Hi, we want to add a vacuum suction cup frame gripper to our range. The customers are machine builders who put small robot arms and moulding take-out robots into their cells. They need it for big lids and trays, 370 to 430 mm square, which can only be gripped on a flat border 40 mm wide. Clips interrupt that border, so every grip point must shift at least 40 mm along it, with hand tools. Some borders have a step of up to 8 mm. The robot may also come down up to 8 mm too far, and the parts are still soft, so the whole tool mustn't push with more than 100 N. Parts arrive at up to 90 °C.

The rating is 5 kg at 60 kPa of vacuum, lifted from above or swung sideways at 2 m/s², with at least three times the grip that takes. Grip points may sag 3 mm at most under that load. The tool should weigh no more than 2.2 kg and fit a rack bay 500 mm square and 100 mm high at any setting. Worn cups should come off without tools. The robot gives us one vacuum hose, 6 mm outside and 4 mm bore, and no power. It has to bolt to ISO 9409-1-50-4-M6 and 31.5-4-M5 flanges, and to take-out plates with either four M5 on a 70 mm square or six M5 in two columns 50 to 55 mm apart, rows 20 mm apart.

We expect about 300 a year. It should sell at around €550, so it can cost us €300 to make, assembly included. We're a small metalworking shop with one rubber press. New tooling can't go over €3,000 in total, and one person puts the tool together by hand.

## Design

## What the border and the 5 kg ask for

Lifting takes 5 × (9.81 + 2) = 59 N. Swinging sideways, with a friction of 0.5 at the lips, takes 5 × 9.81 + 5 × 2 / 0.5 = 69 N. Three times that is 207 N, which sets the number of cups. The border's middle line puts opposite rows 330 to 390 mm apart, so each cup stands 165 to 195 mm from the centre.

## Main choices

A 30 mm cup leaves 5 mm of border on each side. I take its sealed diameter as 27 mm, between the 28.8 mm inside its lip and the 26 mm at the root of its skirt. That holds 573 mm² × 0.06 N/mm² = 34 N.

| Choice | Option | Result |
|---|---|---|
| Cups | Four of 38 mm | 231 N, but 1 mm of border left each side |
| | Six of 30 mm | 206 N, just short |
| | **Eight of 30 mm** | 275 N, 4.0 times the swinging load |
| Frame | Aluminium profiles | Bars to saw and join, plus a separate hub |
| | 3 mm aluminium sheet | Sags over 4 mm |
| | 5 mm aluminium sheet | Stiff enough and lighter, but a dearer blank |
| | **3 mm steel sheet** | Stiff enough, within the mass, cheapest |
| Air to the cup | Hose on top of the stem | A 10 mm barb and a 20 mm hose bend on top of 86 mm: too high for the rack |
| | **Hose into the side, below the frame** | Adds nothing on top of the stem |
| Air layout | Eight hoses to a manifold | The manifold competes with the robot flange for the hub |
| | **One loop from cup to cup** | One tee, short hoses |

## Moving a cup without moving the frame

Each cup hangs on its own bracket, clamped under the frame's rim. The stem passes outside the frame, and its upper nut, 17 mm across flats, lies level with the plate. The nut's corners sweep 9.8 mm, so with the stem 165 mm from the centre the plate must end within 155 mm. I make it 300 mm square, with the clamping slots 135 mm from the centre.

Two slots in the bracket give the in and out travel. The stem can stand 158.5 to 207.5 mm from the centre, so rows go from 317 to 415 mm apart. The rim slot gives the travel along the border. Two M5 screws, 19 mm apart, keep the bracket square. At 2.5 N m each pulls 2.5 / (0.2 × 0.005) = 2.5 kN. With a friction of 0.12 the bracket slips at about 600 N.

The screws go in from the cup side, into slide nuts whose tongues ride in the rim slot, so one key does the job.

## A flat frame that may sag 3 mm

The narrow spokes are the soft link: 30 mm wide, less a 6 mm slot, and 70 mm long. Each side carries 59 / 4 = 14.8 N. With the brackets fully out, a cup drops 14.8 × (157.5³ − 87.5³) / (3 × 210,000 × 54) = 1.4 mm. Aluminium of the same thickness would drop three times as far. The stress is about 65 MPa, and at full stroke the cups' push of 91 N bends the spokes the other way with about 100 MPa. Both are low against the 355 MPa yield, but together they swing by 165 MPa at a pick: fatigue at the laser-cut edges has to be worked out before release, and the spokes widened if it falls short.

The bracket adds 7.4 × 72.5³ / (3 × 210,000 × 24.7) = 0.2 mm.

A plate without windows would weigh 2.1 kg, nearly the whole allowance. With windows and slots, 42,600 mm² remain, or 1.0 kg. Black-passivated zinc suits the tracks, where the clamps would scrape paint off.

## A stem that gives 10 mm without a sliding seal

A stainless rod slides in a threaded brass sleeve. The vacuum stays in the head below, so the guide needs grease but no seal. The rod runs with 0.04 mm of play in a reamed 7 mm bore.

The spring has 0.8 mm wire, a mean diameter of 9.7 mm and five active coils: 70,000 × 0.8⁴ / (8 × 9.7³ × 5) = 0.79 N/mm. It is squeezed 4 mm when fitted and 14 mm at full stroke, which gives 3 and 11 N. Eight push with 88 N. A shoulder on the rod meets the sleeve after 10 mm, with the spring still 8 mm long.

Border steps are set with the sleeve, not left to the springs: a spring held compressed pushes the part off while its neighbours carry the load. The sleeve is 19 mm long. The bracket and two 3.5 mm nuts take 9.5 mm of that and leave 9.5 mm for setting.

## Air round the loop

Air leaves the cup through a 3 mm bore, which narrows to a 0.8 mm restrictor before it meets a cross hole with a barb at each end. Nine lengths of 6 × 4 mm hose and one tee close the loop, so each cup can draw from both sides. Along each side the hoses run on the line of the stems, inside the bracket ends.

The restrictor is there for a cup that comes open. At 60 kPa of vacuum, each mm² of open hole lets in about 0.2 l/s of free air. A plain 3 mm bore would pass 7.1 × 0.2 × 60 = 85 l/min, far more than a small ejector draws. The 0.8 mm hole passes 0.50 × 0.2 × 60 = 6 l/min. The buyer's supply must therefore draw at least 10 l/min of free air at 60 kPa, measured at the tool. Seven cups at 60 kPa hold 275 × 7 / 8 = 241 N, still 3.5 times the swinging load. A cup holds only about 2 cm³, so the restrictor slows gripping and letting go by less than 0.1 s.

## Making and buying

At 2,400 of most pieces a year, sheet and bar work need no form tools. The tooling money goes into the cup mould and an assembly nest.

| Piece | Count | Material | Process and what it asks |
|---|---|---|---|
| Frame plate | 1 | Steel S355 | Laser-cut, zinc-plated; flat, all features cut through |
| Bracket | 8 | Steel S355 | Laser-cut, tumbled, nickel-plated; no bends |
| Sleeve | 8 | Brass C360 | Turned, threaded and reamed in one chucking |
| Rod | 8 | Stainless 303 | Turned; spanner hexagon milled |
| Spring | 8 | Stainless 304 | Coiled, ends closed |
| Head | 8 | Brass C360 | Turned from hexagon bar, cross-drilled, 0.8 mm restrictor drilled from the cup end, chrome-plated |
| Cup | 8 | Silicone | Pressed in a two-part mould; no undercuts |
| Slide nuts, clamp screws, sleeve nuts, barbs | 16 each | Steel, brass | Bought |
| Stop nuts and washers | 8 each | Steel | Bought |
| Hose, tee | 9 lengths, 1 | Polyurethane, polypropylene | Bought; hose cut to length |

## Assembly by one person

1. Screw two barbs into each head and push on the cup.
2. Put spring, sleeve, washer and stop nut on the rod, screw in the head with thread locker, and run the lower nut onto the sleeve.
3. Set the slide nuts in the nest and lower the plate over their tongues, robot face down. Lay on each bracket and drive its screws.
4. Lift the frame off. Pass each stem through its bracket and run on the upper nut, which clears the stop nut and washer.
5. Set the pattern, level the lips on a flat table, then cut and fit the hoses.

A worn cup is meant to pull off its head by hand. A whole stem comes out once its hoses and upper nut are off.

## Check against the brief

| Target | Verdict |
|---|---|
| Parts 370 to 430 mm | Met: rows 317 to 415 mm apart, 330 to 390 needed |
| 40 mm along the border | Met: each cup from 20 to 70 mm off the side's middle, with hoses cut to suit; fitting the short hose between two cups 40 mm apart to be tested |
| 8 mm step | Met: 9.5 mm of height setting |
| 8 mm overtravel | Met: 10 mm |
| Push up to 100 N | Met by calculation: 75 N from the springs at 8 mm of overtravel, 88 N at full stroke; the stems' weight adds 3 N |
| 90 °C | Met for the silicone cups, good to about 200 °C; hose near the heads to be tested: polyurethane is good to about 60 °C, and if the barbs get hotter the hose must be EPDM rubber, which still stretches over them |
| 5 kg, three times the grip | Met by calculation with lips down and heights set: 4.0 |
| Sag up to 3 mm | To be tested: 1.6 mm in spoke and bracket, rim and hub not counted |
| 2.2 kg | Met by calculation: 1.0 kg of plate and 8 × 0.11 kg of arms and stems, about 1.9 kg |
| Rack 500 × 500 × 100 mm | Met: 446 mm square fully out, 86 mm high with stems at opposite height settings |
| Cups off without tools | To be tested: the 5.6 mm neck must stretch over a 9 mm bead, which has to shrink if the pull is too hard |
| Robot faces and hose | Met: 6.6 mm holes on a 50 mm circle; 5.5 mm holes or slots for the 31.5 mm circle, the 70 mm square and columns 50 to 55 mm apart; a tee barb for 4 mm bore; the M6 holes leave webs of only 1.6 mm to nearby slots |
| €300 to make, €3,000 tooling | Not costed: piece prices, assembly time and quotes for mould and nest have to be added up before release |

Trade-offs that I accept, save where a point is marked open:

- A new pattern usually needs new hoses. With them on, only small trims are possible.
- There is no dowel hole; the flange screws' friction keeps the tool from turning.
- With the part's face upright, the grip is only 275 × 0.5 / 59 = 2.3 times the load, so the payload there must drop to 3.8 kg. Open: the buyer must say whether take-out robots need 5 kg that way.
- With all brackets fully in, cups more than 66 mm from their side's middle make brackets of neighbouring sides collide.
- Silicone can leave traces that spoil later painting.
- Dust can block a restrictor, and its cup then holds nothing. With the cup pulled off, a thin wire clears it. Open: two blocked cups leave 206 N, just short of 207 N, so a filter in each head or a routine check must be settled.

I don't accept one weak spot untested: there is one vacuum circuit, so a badly leaking cup weakens all eight, and the part could fall. The restrictors limit that leak by calculation only. Before release, a test on the weakest vacuum supply we allow, 10 l/min at 60 kPa, must show that they keep 60 kPa in the other seven cups with one open.

design.py (build123d, millimetres) builds the pieces and their assembly, and ends with product, the parts list, where each made piece names the folder of its shop programs. Its other words: bodies: what moves as one, the first standing still; joins: how the copies of a body hold; joints: a tree, each at 0 in the pose drawn; stops: copies that meet at the end of a range; springs: their two ends; order: each copy with the way it comes from, and how far; show: about six seconds of the product at work; stands: false if it is held, hung or bolted down; mounted: what a wall, door or bench holds; slings: cloth or cord fast to two bodies; part_of: the larger machine; carries: the load of its use; yearly: how many are made in a year; spec: the ratings, loads, sizes and flows of such a product; drives: what moves each axis; tools: tool points with their payload.

FILE: design.py
"""Vacuum suction cup frame gripper: a slotted frame, eight sliding brackets, eight sprung stems and one hose loop."""

from math import radians, sqrt, tan

from build123d import *


# Frame plate
PLATE = 300
PLATE_T = 3
PLATE_R = 50
RIM = 30
SPOKE = 30
WIDE_SPOKE = 60
HUB = 100
WINDOW_R = 10
SLOT_W = 6
RIM_SLOT = 170  # between the centres of its ends
SPOKE_SLOT = (50, 120)
TWIN_SLOT_PITCH = 30
TRACK = (PLATE - RIM) / 2  # middle line of the rim slots
CORNER = PLATE / 2 - PLATE_R  # centre of the corner arcs

# Robot face of the hub
CENTRE_HOLE = 20
BOLT_HOLE = 5.5  # clearance for M5, ISO 273
FLANGE_SLOT = (15, 17.5)  # four, for the screws of an ISO 9409-1-31.5-4-M5 flange
FLANGE_PCD, FLANGE_HOLE = 50, 6.6  # ISO 9409-1-50-4-M6 flange; clearance for M6, ISO 273
SIDE_SLOT = (25, 27.5)
SIDE_SLOT_PITCH = 20
BOLT_SQUARE = 70

# Bracket, from its stem hole inward
BRACKET_W = 31
BRACKET_T = 2.5
BRACKET_TAIL = 79
BRACKET_R = 3
BRACKET_SLOT = (23, 72)
SCREW_PITCH = 19
STEM_HOLE = 12.5
STEM_OUT = 179  # stem from the middle of the plate
STEM_ALONG = 55  # stem from the middle of its side

# ISO 261 threads: M12 x 1 on the sleeve, M5 everywhere else
SLEEVE_D, SLEEVE_PITCH = 12, 1
M5, M5_PITCH, M5_AF = 5, 0.8, 8
M5_DRILL = M5 - M5_PITCH
M5_LEAD, M5_MOUTH = 0.6, 0.3
RELIEF_D, RELIEF_W = 3.8, 1.2
DRILL_POINT = 118
HEX_CHAMFER = 30
EDGE = 0.3

# Slide nut and its screw. At 2.5 N m a screw, the bracket slips at 600 N or 5.7 N m.
SLIDE_NUT = 10
SLIDE_NUT_H = 3.3
SLIDE_NUT_SLOPE = 2.6
TONGUE_W, TONGUE_H = SLOT_W - 0.4, 2
SCREW_L, SCREW_HEAD_D, SCREW_HEAD_H, SCREW_KEY, SCREW_SOCKET = 10, 8.5, 5, 4, 2.75  # ISO 4762, head
WASHER_BORE, WASHER_D, WASHER_T = 5.3, 10, 1  # ISO 7089
WAVE_D, WAVE_T = 9.2, 0.5  # the screw's captive spring washer, pressed flat

# Sleeve, with its two thin nuts, which lock each other through the bracket at 6 N m
SLEEVE_L = 19  # lower end
SLEEVE_PROUD = 11  # above the bracket
SLEEVE_LEAD = 0.7
SLEEVE_BORE = 7  # reamed H7 and greased: the brass itself guides the rod
NUT_AF, NUT_T, NUT_MOUTH = 17, 3.5, 0.5

# Rod, stop nut and spring. At 1.5 N m the nut presses its washer onto the guide's end with 1.5 kN, or 95 MPa.
STROKE = 10
ROD_D = SLEEVE_BORE - 0.04  # running fit
ROD_HEX_H = 3
FLANGE_D, FLANGE_T = 10.5, 1
SHOULDER_D = 8.5
ROD_THREAD = 7.5  # through the stop nut's nylon insert
ROD_PILOT = 0.6  # centres the washer, below the thread's relief
ROD_TAP, ROD_DRILL = 8.3, 10
STOP_NUT_HEX, STOP_NUT_H, STOP_NUT_COLLAR, STOP_NUT_CRIMP = 4.7, 6.2, 7.5, 0.5  # ISO 7040
SPRING_D = FLANGE_D
SPRING_WIRE, SPRING_COILS, SPRING_FREE = 0.8, 5, 22  # 3 N fitted, 11 N at full stroke

# Head, and its two barbs with their captive gaskets
HEAD_AF, HEAD_H = 12, 9
STUD_L = 7
SPIGOT_D, SPIGOT_L = 6.4, 6
BEAD_D, BEAD_LAND, BEAD_L, BEAD_TIP = 9, 1, 4, 5.4
AIR_BORE, PORT_MOUTH = 3, 0.1
RESTRICTOR = 0.8  # an open cup lets in 6 l/min of free air at 60 kPa
GASKET_BORE, GASKET_D, GASKET_T = 4.4, 6.8, 1
GASKET_FITTED = GASKET_T - 0.15  # squeezed 15 % by the barb's thread at 0.8 N m
BARB_AF, BARB_HEX_H = 7, 2
BARB_THREAD = 4.5  # the two barbs of a head end well clear of its air way
BARB_BORE = 2.5
BARB_ROOT, BARB_CREST, BARB_NOSE = 4.1, 4.8, 3.7  # for hose of 4 mm bore
BARB_RINGS, BARB_PITCH, BARB_LAND, BARB_NECK = 3, 2.5, 0.3, 0.5
BARB_L = BARB_NECK + BARB_RINGS * BARB_PITCH

# Cup
CUP_D, CUP_H = 30, 19
CUP_RIM_H, CUP_RIM_R = 4, 0.5
CUP_NECK_D, CUP_NECK_Z = 15.5, 6.5
CUP_COLLAR_D, CUP_COLLAR_Z = 12, 16
CUP_ROOT_R, CUP_SHOULDER_R = 2.5, 1.5
CUP_LIP, CUP_SKIRT, CUP_SKIRT_H, CUP_DEPTH, CUP_INNER_R = 0.6, 2, 2.2, 4.2, 1.5
CUP_GRIP_D = SPIGOT_D - 0.8  # stretched 14 % over the spigot

# Hose and tee
HOSE_D, HOSE_BORE = 6, 4
HOSE_R = 105
TEE_D, TEE_BODY = 6.5, 6
TEE_ANGLE = 41  # round the corner bend

# Heights above the lips
PLATE_Z = 58
PLATE_TOP = PLATE_Z + PLATE_T
BRACKET_Z = PLATE_Z - BRACKET_T
SCREW_Z = BRACKET_Z - WASHER_T - WAVE_T
SLEEVE_TOP = PLATE_Z + SLEEVE_PROUD
SLEEVE_Z = SLEEVE_TOP - SLEEVE_L
HOSE_Z = CUP_H + HEAD_H / 2
ROD_Z = CUP_H + HEAD_H

# Along the rod, from its foot
ROD_SEAT = ROD_HEX_H + FLANGE_T
ROD_SHOULDER = SLEEVE_Z - STROKE - ROD_Z
ROD_GUIDE = SLEEVE_TOP - ROD_Z
ROD_L = ROD_GUIDE + ROD_THREAD
SPRING_Z = ROD_Z + ROD_SEAT
SPRING_L = SLEEVE_Z - SPRING_Z

# Along the hose, from the stem's axis
BARB_SEAT = HEAD_AF / 2 + GASKET_FITTED
HOSE_END = BARB_SEAT + BARB_HEX_H
BEND = STEM_OUT - HOSE_R  # centre of the corner bends
HOSE_STRAIGHT = BEND - STEM_ALONG - HOSE_END

STANDING = (Align.CENTER, Align.CENTER, Align.MIN)
HANGING = (Align.CENTER, Align.CENTER, Align.MAX)


def half_section(*points):
    """A sketch of (radius, z) points, to be revolved about z."""
    with BuildSketch(Plane.XZ) as section:
        with BuildLine():
            Polyline(*points, close=True)
        make_face()
    return section.sketch


def rim(builder, diameter, z):
    """The round edge of that diameter at that height."""
    return [e for e in builder.edges().filter_by(GeomType.CIRCLE) if abs(2 * e.radius - diameter) + abs(e.arc_center.Z - z) < 1e-3]


def corner_r(across_flats):
    return across_flats / sqrt(3)


def hex_land(across_flats):
    """Radius of the flat end face inside a hexagon's chamfer."""
    return across_flats / 2 - 0.1


def point_h(drill):
    return drill / 2 / tan(radians(DRILL_POINT / 2))


def hexagon(across_flats, height):
    """A hexagon on z = 0, corners on x, chamfered at both ends."""
    land = hex_land(across_flats)
    drop = (across_flats - land) * tan(radians(HEX_CHAMFER))
    with BuildPart() as body:
        with BuildSketch():
            RegularPolygon(corner_r(across_flats), 6)
        extrude(amount=height)
        revolve(half_section((land, 0), (across_flats, 0), (across_flats, drop)), Axis.Z, mode=Mode.SUBTRACT)
        revolve(half_section((land, height), (across_flats, height), (across_flats, height - drop)), Axis.Z, mode=Mode.SUBTRACT)
    return body.part


def hose_tail(start):
    """(radius, z) along a barbed tail, from its shoulder at z = start to its nose."""
    root, crest = BARB_ROOT / 2, BARB_CREST / 2
    back, points = crest - root, [(root, start)]
    for k in range(BARB_RINGS):
        z = start + BARB_NECK + k * BARB_PITCH
        points += [(root, z), (crest, z + back), (crest, z + back + BARB_LAND)]
    return points + [(BARB_NOSE / 2, start + BARB_L)]


def make_frame_plate():
    with BuildSketch() as windows:
        RectangleRounded(PLATE - 2 * RIM, PLATE - 2 * RIM, PLATE_R - RIM)
        Rectangle(PLATE, SPOKE, mode=Mode.SUBTRACT)
        Rectangle(SPOKE, PLATE, mode=Mode.SUBTRACT)
        Rectangle(WIDE_SPOKE, PLATE / 2, align=(Align.CENTER, Align.MIN), mode=Mode.SUBTRACT)
        Rectangle(HUB, HUB, mode=Mode.SUBTRACT)
        fillet([v for v in windows.vertices() if min(abs(v.X), abs(v.Y)) < CORNER - 1], WINDOW_R)
    with BuildPart() as plate:
        with BuildSketch():
            RectangleRounded(PLATE, PLATE, PLATE_R)
            add(windows.sketch, mode=Mode.SUBTRACT)
        extrude(amount=PLATE_T)
        # Slots in the rim, its corners and the spokes
        with BuildSketch():
            with PolarLocations(TRACK, 4):
                SlotCenterToCenter(RIM_SLOT, SLOT_W, rotation=90)
            with PolarLocations(0, 4):
                SlotArc(Edge.make_circle(TRACK - CORNER, Plane((CORNER, CORNER, 0)), 0, 90), SLOT_W)
            middle, length = sum(SPOKE_SLOT) / 2, SPOKE_SLOT[1] - SPOKE_SLOT[0]
            with PolarLocations(middle, 3, start_angle=180, angular_range=270):
                SlotCenterToCenter(length, SLOT_W)
            with Locations((0, middle)), GridLocations(TWIN_SLOT_PITCH, 0, 2, 1):
                SlotCenterToCenter(length, SLOT_W, rotation=90)
        extrude(amount=PLATE_T, mode=Mode.SUBTRACT)
        # Robot face
        with BuildSketch():
            with PolarLocations(sum(FLANGE_SLOT) / 2, 4):
                SlotCenterToCenter(FLANGE_SLOT[1] - FLANGE_SLOT[0], BOLT_HOLE)
            with GridLocations(sum(SIDE_SLOT), SIDE_SLOT_PITCH, 2, 3):
                SlotCenterToCenter(SIDE_SLOT[1] - SIDE_SLOT[0], BOLT_HOLE)
        extrude(amount=PLATE_T, mode=Mode.SUBTRACT)
        Hole(CENTRE_HOLE / 2)
        with PolarLocations(FLANGE_PCD / 2, 4, start_angle=45):
            Hole(FLANGE_HOLE / 2)
        with GridLocations(BOLT_SQUARE, BOLT_SQUARE, 2, 2):
            Hole(BOLT_HOLE / 2)
    return plate.part


def make_bracket():
    with BuildPart() as bracket:
        with BuildSketch() as outline:
            Rectangle(BRACKET_TAIL, BRACKET_W, align=(Align.MAX, Align.CENTER))
            fillet(outline.vertices().group_by(Axis.X)[0], BRACKET_R)
            Circle(BRACKET_W / 2)
            with Locations((-sum(BRACKET_SLOT) / 2, 0)), GridLocations(0, SCREW_PITCH, 1, 2):
                SlotCenterToCenter(BRACKET_SLOT[1] - BRACKET_SLOT[0], SLOT_W, mode=Mode.SUBTRACT)
        extrude(amount=BRACKET_T)
        Hole(STEM_HOLE / 2)
    return bracket.part


def make_sleeve():
    """Threaded from end to end, and reamed through for the rod."""
    with BuildPart() as sleeve:
        Cylinder(SLEEVE_D / 2, SLEEVE_L, align=STANDING)
        chamfer(sleeve.edges().filter_by(GeomType.CIRCLE), SLEEVE_LEAD)
        Hole(SLEEVE_BORE / 2)
        chamfer(rim(sleeve, SLEEVE_BORE, 0) + rim(sleeve, SLEEVE_BORE, SLEEVE_L), EDGE)
    return sleeve.part


def make_rod():
    """From its foot: spanner hexagon, spring seat, stroke stop, guide, thread for the stop nut."""
    with BuildPart() as rod:
        with BuildSketch():
            RegularPolygon(corner_r(M5_AF), 6)
        extrude(amount=ROD_HEX_H)
        with Locations((0, 0, ROD_HEX_H)):
            for diameter, top in ((FLANGE_D, ROD_SEAT), (SHOULDER_D, ROD_SHOULDER), (ROD_D, ROD_GUIDE), (M5, ROD_L)):
                Cylinder(diameter / 2, top - ROD_HEX_H, align=STANDING)
        chamfer(rim(rod, M5, ROD_L), M5_LEAD)
        # The thread runs out in a relief, so that the nut seats on the washer
        with Locations((0, 0, ROD_GUIDE + ROD_PILOT)):
            add(ring(RELIEF_D, ROD_D, RELIEF_W), mode=Mode.SUBTRACT)
        # Blind thread for the head's stud, so that no air gets in here
        revolve(half_section((0, 0), (M5 / 2, 0), (M5 / 2, ROD_TAP), (M5_DRILL / 2, ROD_TAP), (M5_DRILL / 2, ROD_DRILL),
                             (0, ROD_DRILL + point_h(M5_DRILL))), Axis.Z, mode=Mode.SUBTRACT)
        chamfer(rim(rod, M5, 0), M5_MOUTH)
    return rod.part


def make_spring():
    return ring(SPRING_D - 2 * SPRING_WIRE, SPRING_D, SPRING_L)


def make_head():
    """Stud above, cup spigot below, and one M5 cross hole along y for both barbs."""
    nose = -SPIGOT_L - BEAD_L
    with BuildPart() as head:
        add(hexagon(HEAD_AF, HEAD_H))
        # Stud with its thread relief
        with Locations((0, 0, HEAD_H)):
            Cylinder(RELIEF_D / 2, RELIEF_W, align=STANDING)
        with Locations((0, 0, HEAD_H + RELIEF_W)):
            Cylinder(M5 / 2, STUD_L - RELIEF_W, align=STANDING)
        chamfer(rim(head, M5, HEAD_H + STUD_L), M5_LEAD)
        # Spigot with its bead
        revolve(half_section((0, 0), (SPIGOT_D / 2, 0), (SPIGOT_D / 2, -SPIGOT_L), (BEAD_D / 2, -SPIGOT_L),
                             (BEAD_D / 2, -SPIGOT_L - BEAD_LAND), (BEAD_TIP / 2, nose), (0, nose)), Axis.Z)
        # Air way from the cup, through the restrictor, to the barbs
        revolve(half_section((0, nose), (AIR_BORE / 2, nose), (AIR_BORE / 2, 0), (RESTRICTOR / 2, point_h(AIR_BORE) - point_h(RESTRICTOR)),
                             (RESTRICTOR / 2, HEAD_H / 2), (0, HEAD_H / 2)), Axis.Z, mode=Mode.SUBTRACT)
        with Locations(Location((0, 0, HEAD_H / 2), (90, 0, 0))):
            Hole(M5 / 2)
        with Locations(*[Location((0, side * HEAD_AF / 2, HEAD_H / 2), (-90 * side, 0, 0)) for side in (-1, 1)]):
            CounterSinkHole(M5 / 2, M5 / 2 + PORT_MOUTH, depth=M5_PITCH, counter_sink_angle=90)
    return head.part


def make_cup():
    """Lip on z = 0. The neck is held between the head's hexagon and its bead."""
    r, neck, grip, bead, ledge = CUP_D / 2, CUP_NECK_D / 2, CUP_GRIP_D / 2, BEAD_D / 2, CUP_H - SPIGOT_L
    outside = [(r, 0), (r, CUP_RIM_H), (neck, CUP_NECK_Z), (neck, CUP_COLLAR_Z), (CUP_COLLAR_D / 2, CUP_COLLAR_Z), (CUP_COLLAR_D / 2, CUP_H)]
    inside = [(grip, CUP_H), (grip, ledge), (bead, ledge), (bead, CUP_DEPTH), (r - CUP_SKIRT, CUP_SKIRT_H), (r - CUP_LIP, 0)]
    blends = [*zip(outside[1:], (CUP_RIM_R, CUP_ROOT_R, CUP_SHOULDER_R)), *[(corner, CUP_INNER_R) for corner in inside[3:5]]]
    with BuildPart() as cup:
        with BuildSketch(Plane.XZ) as section:
            Polygon(*outside, *inside, align=None)
            for corner, radius in blends:
                fillet(section.vertices().sort_by_distance(corner)[0], radius)
        revolve(axis=Axis.Z)
    return cup.part


# Bought parts


def ring(bore, outside, height):
    with BuildPart() as body:
        Cylinder(outside / 2, height, align=STANDING)
        Hole(bore / 2)
    return body.part


def make_washer():
    return ring(WASHER_BORE, WASHER_D, WASHER_T)


def make_slide_nut():
    """Bears on z = 0; its tongue runs along y in the rim slot."""
    with BuildPart() as nut:
        Box(SLIDE_NUT, SLIDE_NUT, SLIDE_NUT_H, align=STANDING)
        chamfer(nut.edges().filter_by(Axis.Y).group_by(Axis.Z)[-1], SLIDE_NUT_SLOPE)
        Box(TONGUE_W, SLIDE_NUT, TONGUE_H, align=HANGING)
        Hole(M5 / 2)
    return nut.part


def make_sleeve_nut():
    with BuildPart() as nut:
        add(hexagon(NUT_AF, NUT_T))
        Hole(SLEEVE_D / 2)
        chamfer(rim(nut, SLEEVE_D, 0) + rim(nut, SLEEVE_D, NUT_T), NUT_MOUTH)
    return nut.part


def make_barb():
    """Seats on z = 0, thread downward. Its gasket is captive in the neck under the hexagon."""
    with BuildPart() as barb:
        add(hexagon(BARB_AF, BARB_HEX_H))
        Cylinder(GASKET_BORE / 2, GASKET_T, align=HANGING)
        with Locations((0, 0, -GASKET_T)):
            Cylinder(M5 / 2, BARB_THREAD - GASKET_T, align=HANGING)
        chamfer(rim(barb, M5, -BARB_THREAD), M5_LEAD)
        revolve(half_section((0, BARB_HEX_H), *hose_tail(BARB_HEX_H), (0, BARB_HEX_H + BARB_L)), Axis.Z)
        Hole(BARB_BORE / 2)
    return barb.part


def make_gasket():
    return ring(GASKET_BORE, GASKET_D, GASKET_FITTED)


def make_clamp_screw():
    """Its thread is rolled with both washers on the shank, so they can't come off."""
    with BuildPart() as screw:
        Cylinder(SCREW_HEAD_D / 2, SCREW_HEAD_H, align=STANDING)
        Cylinder(M5 / 2, SCREW_L, align=HANGING)
        chamfer(rim(screw, SCREW_HEAD_D, SCREW_HEAD_H), EDGE)
        chamfer(rim(screw, M5, -SCREW_L), M5_LEAD)
        with BuildSketch(Plane.XY.offset(SCREW_HEAD_H)):
            RegularPolygon(corner_r(SCREW_KEY), 6)
        extrude(amount=-SCREW_SOCKET, mode=Mode.SUBTRACT)
        # Spring washer and flat washer
        Cylinder(WAVE_D / 2, WAVE_T, align=HANGING)
        with Locations((0, 0, -WAVE_T)):
            Cylinder(WASHER_D / 2, WASHER_T, align=HANGING)
    return screw.part


def make_stop_nut():
    with BuildPart() as nut:
        add(hexagon(M5_AF, STOP_NUT_HEX))
        with Locations((0, 0, STOP_NUT_HEX)):
            Cylinder(STOP_NUT_COLLAR / 2, STOP_NUT_H - STOP_NUT_HEX, align=STANDING)
        fillet(rim(nut, STOP_NUT_COLLAR, STOP_NUT_H), STOP_NUT_CRIMP)
        Hole(M5 / 2)
    return nut.part


def make_tee():
    """Run along y, feed leg along x."""
    with BuildPart() as leg:
        revolve(half_section((0, 0), (TEE_D / 2, 0), (TEE_D / 2, TEE_BODY), *hose_tail(TEE_BODY), (0, TEE_BODY + BARB_L)), Axis.Z)
    with BuildPart() as tee:
        with Locations(Rot(90, 0, 0), Rot(-90, 0, 0), Rot(0, 90, 0)):
            add(leg.part)
            Cylinder(BARB_BORE / 2, TEE_BODY + BARB_L, align=STANDING, mode=Mode.SUBTRACT)
    return tee.part


def hose(path):
    with BuildPart() as tube:
        with BuildSketch(Plane(path @ 0, z_dir=path % 0)):
            Circle(HOSE_D / 2)
            Circle(HOSE_BORE / 2, mode=Mode.SUBTRACT)
        sweep(path=path)
    return tube.part


def make_side_hose():
    return hose(Line((0, HOSE_END - STEM_ALONG), (0, STEM_ALONG - HOSE_END)))


def make_corner_hose():
    """About the centre of its bend."""
    return hose(FilletPolyline((HOSE_R, -HOSE_STRAIGHT), (HOSE_R, HOSE_R), (-HOSE_STRAIGHT, HOSE_R), radius=HOSE_R).wire())


def tee_hose(angle, sense):
    """From a barb to the tee, which lies `angle` into the bend: anticlockwise for sense 1, clockwise for -1."""
    half = tan(radians(angle / 2))
    corners = Vector(HOSE_R, -HOSE_STRAIGHT), Vector(HOSE_R, HOSE_R * half), Vector(HOSE_R, -TEE_BODY).rotate(Axis.Z, angle)
    return hose(FilletPolyline(*[(p.X, p.Y)[::sense] for p in corners], radius=HOSE_R - (TEE_BODY + BARB_L) / half).wire())


def make_short_tee_hose():
    return tee_hose(TEE_ANGLE, 1)


def make_long_tee_hose():
    return tee_hose(90 - TEE_ANGLE, -1)


# The eight stations, anticlockwise from the right side. At each, x points outward and y along the side.
SIDES = [Rot(0, 0, 90 * side) for side in range(4)]
HANDS = (-1, 1)
STATIONS = [side * Pos(STEM_OUT, hand * STEM_ALONG, 0) for side in SIDES for hand in HANDS]
CLAMPS = [station * Pos(TRACK - STEM_OUT, hand * SCREW_PITCH / 2, 0) for station in STATIONS for hand in HANDS]
PORTS = [station * Pos(0, 0, HOSE_Z) * Rot(-90 * hand, 0, 90) for station in STATIONS for hand in HANDS]
BENDS = [side * Pos(BEND, BEND, HOSE_Z) for side in SIDES]
TEE_BEND = BENDS.pop(2)
TEE = TEE_BEND * Rot(0, 0, TEE_ANGLE) * Pos(HOSE_R, 0, 0)

if __name__ == "__main__":
    bracket, slide_nut, screw, washer = make_bracket(), make_slide_nut(), make_clamp_screw(), make_washer()
    sleeve, sleeve_nut, rod, spring, stop_nut = make_sleeve(), make_sleeve_nut(), make_rod(), make_spring(), make_stop_nut()
    head, gasket, barb, cup, side_hose, corner_hose = make_head(), make_gasket(), make_barb(), make_cup(), make_side_hose(), make_corner_hose()
    assembly = Compound(children=[
        Pos(0, 0, PLATE_Z) * make_frame_plate(),  # Frame plate-1
        *[at * Pos(0, 0, BRACKET_Z) * bracket for at in STATIONS],  # Bracket
        *[at * Pos(0, 0, PLATE_TOP) * slide_nut for at in CLAMPS],  # Slide nut
        *[at * Pos(0, 0, SCREW_Z) * Rot(180, 0, 0) * screw for at in CLAMPS],  # Clamp screw
        *[at * Pos(0, 0, SLEEVE_Z) * sleeve for at in STATIONS],  # Sleeve
        *[at * Pos(0, 0, z) * Rot(0, 0, 90) * sleeve_nut for at in STATIONS for z in (BRACKET_Z - NUT_T, PLATE_Z)],  # Sleeve nut
        *[at * Pos(0, 0, ROD_Z) * rod for at in STATIONS],  # Rod
        *[at * Pos(0, 0, SPRING_Z) * spring for at in STATIONS],  # Spring
        *[at * Pos(0, 0, SLEEVE_TOP) * washer for at in STATIONS],  # Stop washer
        *[at * Pos(0, 0, SLEEVE_TOP + WASHER_T) * stop_nut for at in STATIONS],  # Stop nut
        *[at * Pos(0, 0, CUP_H) * head for at in STATIONS],  # Head
        *[at * Pos(0, 0, HEAD_AF / 2) * gasket for at in PORTS],  # Gasket
        *[at * Pos(0, 0, BARB_SEAT) * barb for at in PORTS],  # Barb
        *[at * cup for at in STATIONS],  # Cup
        *[side * Pos(STEM_OUT, 0, HOSE_Z) * side_hose for side in SIDES],  # Side hose
        *[at * corner_hose for at in BENDS],  # Corner hose
        TEE_BEND * make_short_tee_hose(),  # Short tee hose-1
        TEE_BEND * make_long_tee_hose(),  # Long tee hose-1
        TEE * make_tee(),  # Tee-1
    ])

# Travel of each station from where it stands, and what ends it. A new pattern is set with the hoses off, and they are cut to suit it.
TOWARD_CORNER = round((RIM_SLOT + sqrt(SLOT_W**2 - TONGUE_W**2) - SCREW_PITCH - SLIDE_NUT) / 2 - STEM_ALONG, 1)  # tongue in the slot's end
TOWARD_NEIGHBOUR = 2 * STEM_ALONG - BRACKET_W + TOWARD_CORNER  # bracket on bracket, with the neighbour in its corner and the barbs turned aside
INWARD = STEM_OUT - (PLATE + NUT_AF) / 2  # upper nut on the plate's edge
OUTWARD = TRACK - STEM_OUT + BRACKET_SLOT[1] + (SLOT_W - M5) / 2  # screws in the slots' ends
DOWN, UP = SLEEVE_PROUD - NUT_T, BRACKET_Z - NUT_T - SLEEVE_Z  # a nut flush with the sleeve's end
TURNS = 360 / SLEEVE_PITCH  # degrees of a sleeve nut for each millimetre
SPIN = 15  # the rod has no stop in its sleeve; this is what the hose allows

# With the hoses left on, the pattern can be trimmed: the two stations of a side don't part, but each closes in by TRIM_IN or both
# shift by TRIM_ALONG, and all brackets go out by TRIM_OUT or fully in.
TRIM_IN, TRIM_ALONG, TRIM_OUT = 5, 15, 5

VACUUM_BAR, PAYLOAD_KG, LIFT_NEWTONS = 0.6, 5, 59
GRAMS = 1900

NUMBERS = range(1, len(STATIONS) + 1)
ABOVE, BELOW = [0, 0, 1], [0, 0, -1]


def one(n, *pieces):
    """The copies of station n, of pieces that it has once."""
    return [f"{piece}-{n}" for piece in pieces]


def both(n, *pieces):
    """The copies of station n, of pieces that it has twice."""
    return [f"{piece}-{k}" for piece in pieces for k in (2 * n - 1, 2 * n)]


def hand_of(n):
    return HANDS[(n - 1) % 2]


def spot(place, x=0, y=0, z=0):
    return [round(v, 3) for v in (place * Pos(x, y, z)).position]


def way(place, x=0, y=0, z=0):
    return spot(Rot(*place.orientation), x, y, z)


def thread(male, d, pitch, start, end):
    return {"male": male, "d": d, "pitch": pitch, "from": start, "to": end}


bodies, joints, stops, springs, joins, order = {"frame": ["Frame plate-1"]}, [], [], [], [], []
for n, station in zip(NUMBERS, STATIONS):
    outer, inner = (2 * n, 2 * n - 1)[::hand_of(n)]  # of a pair, the one toward the corner and the other
    neighbour = n - hand_of(n)
    lower_nut, upper_nut = both(n, "Sleeve nut")
    clamp_at, stem_at = spot(station, TRACK - STEM_OUT, 0, PLATE_Z), spot(station, z=PLATE_Z)
    nut_travel = {"type": "screw", "on": f"sleeve {n}", "at": stem_at, "axis": ABOVE, "pitch": SLEEVE_PITCH, "range": [-UP * TURNS, DOWN * TURNS]}
    lower_slack, upper_slack = {f"lower nut {n}": -UP * TURNS}, {f"upper nut {n}": DOWN * TURNS}
    bodies |= {
        f"clamp {n}": both(n, "Slide nut", "Clamp screw"),
        f"bracket {n}": one(n, "Bracket"),
        f"sleeve {n}": one(n, "Sleeve", "Spring"),
        f"lower nut {n}": [lower_nut],
        f"upper nut {n}": [upper_nut],
        f"stem {n}": one(n, "Rod", "Stop washer", "Stop nut", "Head", "Cup") + both(n, "Gasket", "Barb"),
    }
    joints += [
        {"name": f"along {n}", "type": "slide", "on": "frame", "moves": f"clamp {n}", "at": clamp_at, "axis": way(station, y=hand_of(n)),
         "range": [-TOWARD_NEIGHBOUR, TOWARD_CORNER], "holds_by": [f"Slide nut-{outer}", "Frame plate-1"],
         "after": {f"along {neighbour}": TOWARD_CORNER, f"stem {n}.turn": SPIN, f"stem {neighbour}.turn": SPIN}},
        {"name": f"reach {n}", "type": "slide", "on": f"clamp {n}", "moves": f"bracket {n}", "at": clamp_at, "axis": way(station, x=1),
         "range": [-INWARD, OUTWARD], "holds_by": [f"Clamp screw-{outer}", f"Bracket-{n}"]},
        # Both nuts pinch the bracket between them; the holder named here is the thread that carries the sleeve
        {"name": f"height {n}", "type": "slide", "on": f"bracket {n}", "moves": f"sleeve {n}", "at": stem_at, "axis": ABOVE,
         "range": [-DOWN, UP], "after": lower_slack | upper_slack, "holds_by": [upper_nut, f"Sleeve-{n}"]},
        # No stop ends a nut's travel, and it can be run off; here its range ends where it is flush with the sleeve
        {"name": f"lower nut {n}", "moves": f"lower nut {n}", **nut_travel, "after": upper_slack | {f"height {n}": -DOWN},
         "holds_by": [lower_nut, f"Bracket-{n}"]},
        {"name": f"upper nut {n}", "moves": f"upper nut {n}", **nut_travel, "after": lower_slack | {f"height {n}": UP},
         "holds_by": [upper_nut, f"Bracket-{n}"]},
        {"name": f"stem {n}", "type": "turn-slide", "on": f"sleeve {n}", "moves": f"stem {n}", "at": stem_at, "axis": ABOVE,
         "range": {"slide": [0, STROKE], "turn": [-SPIN, SPIN]}, "holds_by": "load"},
    ]
    stops += [{"joint": joint, "at": at, "between": pair} for joint, at, pair in (
        (f"along {n}", TOWARD_CORNER, [f"Slide nut-{outer}", "Frame plate-1"]),
        (f"along {n}", -TOWARD_NEIGHBOUR, [f"Bracket-{n}", f"Bracket-{neighbour}"]),
        (f"reach {n}", -INWARD, [upper_nut, "Frame plate-1"]),
        (f"reach {n}", OUTWARD, [f"Bracket-{n}", f"Clamp screw-{outer}"]),
        (f"height {n}", -DOWN, [upper_nut, f"Bracket-{n}"]),
        (f"height {n}", UP, [lower_nut, f"Bracket-{n}"]),
        (f"stem {n}.slide", 0, one(n, "Stop washer", "Sleeve")),
        (f"stem {n}.slide", STROKE, one(n, "Rod", "Sleeve")),
    )]
    springs += [{"copy": f"Spring-{n}", "from": [f"stem {n}", spot(station, z=SPRING_Z)], "to": [f"sleeve {n}", spot(station, z=SLEEVE_Z)]}]
    joins += [[*one(n, "Cup", "Head"), "snap"], [*one(n, "Rod", "Head"), "glue"]]  # the head's stud is screwed in with a medium thread locker
    order += [
        {"group": f"head {n}", "steps": [
            {"put": one(n, "Head")},
            *[{"put": one(k, "Barb", "Gasket"), "from": way(PORTS[k - 1], z=1), "travel": 10} for k in (inner, outer)],
            {"put": one(n, "Cup"), "from": BELOW, "travel": 15}]},
        {"group": f"holder {n}", "steps": [
            {"put": one(n, "Rod")},
            *[{"put": [copy], "from": ABOVE, "travel": 50} for copy in one(n, "Spring", "Sleeve", "Stop washer", "Stop nut")],
            {"put": [f"@head {n}"], "from": BELOW, "travel": 10},
            {"put": [lower_nut], "from": ABOVE, "travel": 30}]},
    ]

# The frame is built robot face down on a nest. Its pockets back all the slide nuts, the plate is lowered over their tongues, and each
# bracket lies on the plate and on a pin in its stem hole while its screws are driven.
order += [{"put": [copy for n in NUMBERS for copy in both(n, "Slide nut")]}, {"put": ["Frame plate-1"], "from": BELOW, "travel": 10}]
for n in NUMBERS:
    order += [{"put": one(n, "Bracket"), "from": BELOW, "travel": 10}, {"put": both(n, "Clamp screw"), "from": BELOW, "travel": 15}]
# Off the nest, one hand holds each cup holder in its bracket and the other runs the upper nut on.
for n in NUMBERS:
    order += [{"put": [f"@holder {n}"], "from": BELOW, "travel": 25}, {"put": both(n, "Sleeve nut")[1:], "from": ABOVE, "travel": 25}]

# Supply: the tool has no electrics. The robot's ejector draws its vacuum through the tee's free leg, and vents it to let go.
# Only the hoses that are cut for this pattern are drawn; beyond its trim, another set takes their place
HOSES = {"Side hose-1": (1, 2), "Corner hose-1": (2, 3), "Side hose-2": (3, 4), "Corner hose-2": (4, 5),
         "Side hose-3": (5, 6), "Side hose-4": (7, 8), "Corner hose-3": (8, 1)}
slings = [[copy, f"stem {a}", f"stem {b}"] for copy, (a, b) in (HOSES | {"Long tee hose-1": (6, 7)}).items()]
for copy, (a, b) in HOSES.items():
    bodies[f"stem {a}"] += [copy]
    joins += [[copy, both(a, "Barb")[1], "press"], [copy, both(b, "Barb")[0], "press"]]
bodies["stem 6"] += ["Short tee hose-1", "Tee-1", "Long tee hose-1"]
joins += [["Short tee hose-1", end, "press"] for end in (both(6, "Barb")[1], "Tee-1")]
joins += [["Long tee hose-1", end, "press"] for end in (both(7, "Barb")[0], "Tee-1")]
order += [
    {"put": ["Short tee hose-1"], "from": way(STATIONS[5], y=1), "travel": 12},
    {"put": ["Tee-1"], "from": way(TEE, y=1), "travel": 12},
    *[{"put": [copy], "in_place": "threaded"} for copy in (*HOSES, "Long tee hose-1")],
]


def pattern(reach, shift=0, close=0):
    """All brackets moved out by reach, anticlockwise along the rim by shift, and toward their neighbours by close."""
    return {f"reach {n}": reach for n in NUMBERS} | {f"along {n}": shift * hand_of(n) - close for n in NUMBERS}


def spun(angle):
    """The stems turned in their sleeves, as the slack hose takes them."""
    return {f"stem {n}.turn": angle * hand_of(n) for n in NUMBERS}


def raised(height):
    """All sleeves drawn up by running both nuts down them."""
    return {f"height {n}": height for n in NUMBERS} | {f"{nut} nut {n}": -height * TURNS for n in NUMBERS for nut in ("lower", "upper")}


def pressed(*depths):
    """The cups pushed in by the work, by each of the depths in turn."""
    return {f"stem {n}.slide": depths[(n - 1) % len(depths)] for n in NUMBERS}


HOSE = {"bought": "polyurethane hose 6 x 4", "material": "TPU", "finish": "clear", "tube": HOSE_D}
BARB = "hose barb M5 for 4 mm bore, 7 across flats, with captive gasket"

product = {
    "name": "Vacuum suction cup frame gripper",
    "yearly": 300,
    "pieces": {
        "Frame plate": {"folder": "frame_plate", "material": "structural steel S355", "finish": "black zinc"},
        "Bracket": {"folder": "bracket", "material": "structural steel S355", "finish": "nickel"},
        "Sleeve": {"folder": "sleeve", "material": "brass C360", "finish": "nickel",
                   "threads": [thread(True, SLEEVE_D, SLEEVE_PITCH, [0, 0, 0], [0, 0, SLEEVE_L])]},
        "Rod": {"folder": "rod", "material": "stainless steel 303", "finish": "stainless steel",
                "threads": [thread(False, M5, M5_PITCH, [0, 0, 0], [0, 0, ROD_TAP]),
                            thread(True, M5, M5_PITCH, [0, 0, ROD_GUIDE + ROD_PILOT + RELIEF_W], [0, 0, ROD_L])]},
        "Spring": {"folder": "spring", "material": "stainless steel 304", "finish": "stainless steel"},
        "Head": {"folder": "head", "material": "brass C360", "finish": "chrome",
                 "threads": [thread(True, M5, M5_PITCH, [0, 0, HEAD_H + RELIEF_W], [0, 0, HEAD_H + STUD_L]),
                             thread(False, M5, M5_PITCH, [0, -HEAD_AF / 2, HEAD_H / 2], [0, HEAD_AF / 2, HEAD_H / 2])]},
        "Cup": {"folder": "cup", "material": "silicone", "finish": "#d23c48 rubber"},
        "Slide nut": {"bought": "T-slot slide nut M5 for slot 6, 10 x 10", "material": "steel", "finish": "nickel", "grams": 2.1,
                      "threads": [thread(False, M5, M5_PITCH, [0, 0, -TONGUE_H], [0, 0, SLIDE_NUT_H])]},
        "Clamp screw": {"bought": "socket cap screw M5x10 with captive spring and flat washers, DIN 6900-3", "material": "steel",
                        "finish": "blackened steel", "grams": 4,
                        "threads": [thread(True, M5, M5_PITCH, [0, 0, -WAVE_T - WASHER_T], [0, 0, -SCREW_L])]},
        "Sleeve nut": {"bought": "thin panel nut M12x1, 17 across flats", "material": "brass", "finish": "nickel", "grams": 3.9,
                       "threads": [thread(False, SLEEVE_D, SLEEVE_PITCH, [0, 0, 0], [0, 0, NUT_T])]},
        "Stop washer": {"bought": "ISO7089 M5", "finish": "nickel"},
        "Stop nut": {"bought": "ISO7040 M5", "finish": "nickel"},
        "Barb": {"bought": BARB, "material": "brass", "finish": "brass", "grams": 1.8,
                 "threads": [thread(True, M5, M5_PITCH, [0, 0, -GASKET_T], [0, 0, -BARB_THREAD])]},
        "Gasket": {"bought": BARB, "material": "vulcanised fibre", "finish": "#e0605c plastic", "grams": 0.03},
        "Side hose": HOSE,
        "Corner hose": HOSE,
        "Short tee hose": HOSE,
        "Long tee hose": HOSE,
        "Tee": {"bought": "barbed tee for hose of 4 mm bore", "material": "PP", "finish": "white plastic", "grams": 0.6},
    },
    "bodies": bodies,
    "joins": joins,
    "joints": joints,
    "stops": stops,
    "springs": springs,
    "slings": slings,
    "order": order,
    "drives": [],  # set by hand and pushed by the work: the tool is sold with no motor, cylinder or ejector
    "show": [
        {"move": pattern(-18, close=TRIM_IN) | spun(-6), "seconds": 1},  # trimmed for a small part
        {"move": pressed(STROKE, STROKE / 2), "seconds": 0.6},  # the springs take up its uneven face
        {"move": pressed(0), "seconds": 0.6},  # lifted
        {"move": pattern(TRIM_OUT, shift=-TRIM_ALONG) | spun(0), "seconds": 1.2},  # trimmed for a large one
        {"move": raised(UP), "seconds": 0.8},  # height set
        {"move": pressed(STROKE), "seconds": 0.6},  # pressed onto it
        {"move": pressed(0), "seconds": 0.6},
        {"move": pattern(0) | raised(0), "seconds": 1},
    ],
    "stands": False,
    "mounted": ["Frame plate-1"],
    "part_of": "robot arm",
    "tools": [{"on": "Frame plate-1", "at": [0, 0, 0], "payload_kg": PAYLOAD_KG}],
    "carries": [{"on": [f"Cup-{n}" for n in NUMBERS], "newtons": LIFT_NEWTONS}],
    "spec": {
        "size": [2 * STEM_OUT + BRACKET_W, 2 * STEM_OUT + BRACKET_W, ROD_Z + ROD_L],
        "grams": GRAMS,
        "mates": [["Frame plate-1", f"PCD {FLANGE_PCD}"], ["Frame plate-1", f"holes {BOLT_SQUARE}"]],
        "flows": [{"of": "air", "bar": -VACUUM_BAR, "in": spot(station, z=CUP_DEPTH), "out": spot(TEE, x=TEE_BODY + BARB_L - 1), "bore": RESTRICTOR}
                  for station in STATIONS],
    },
}
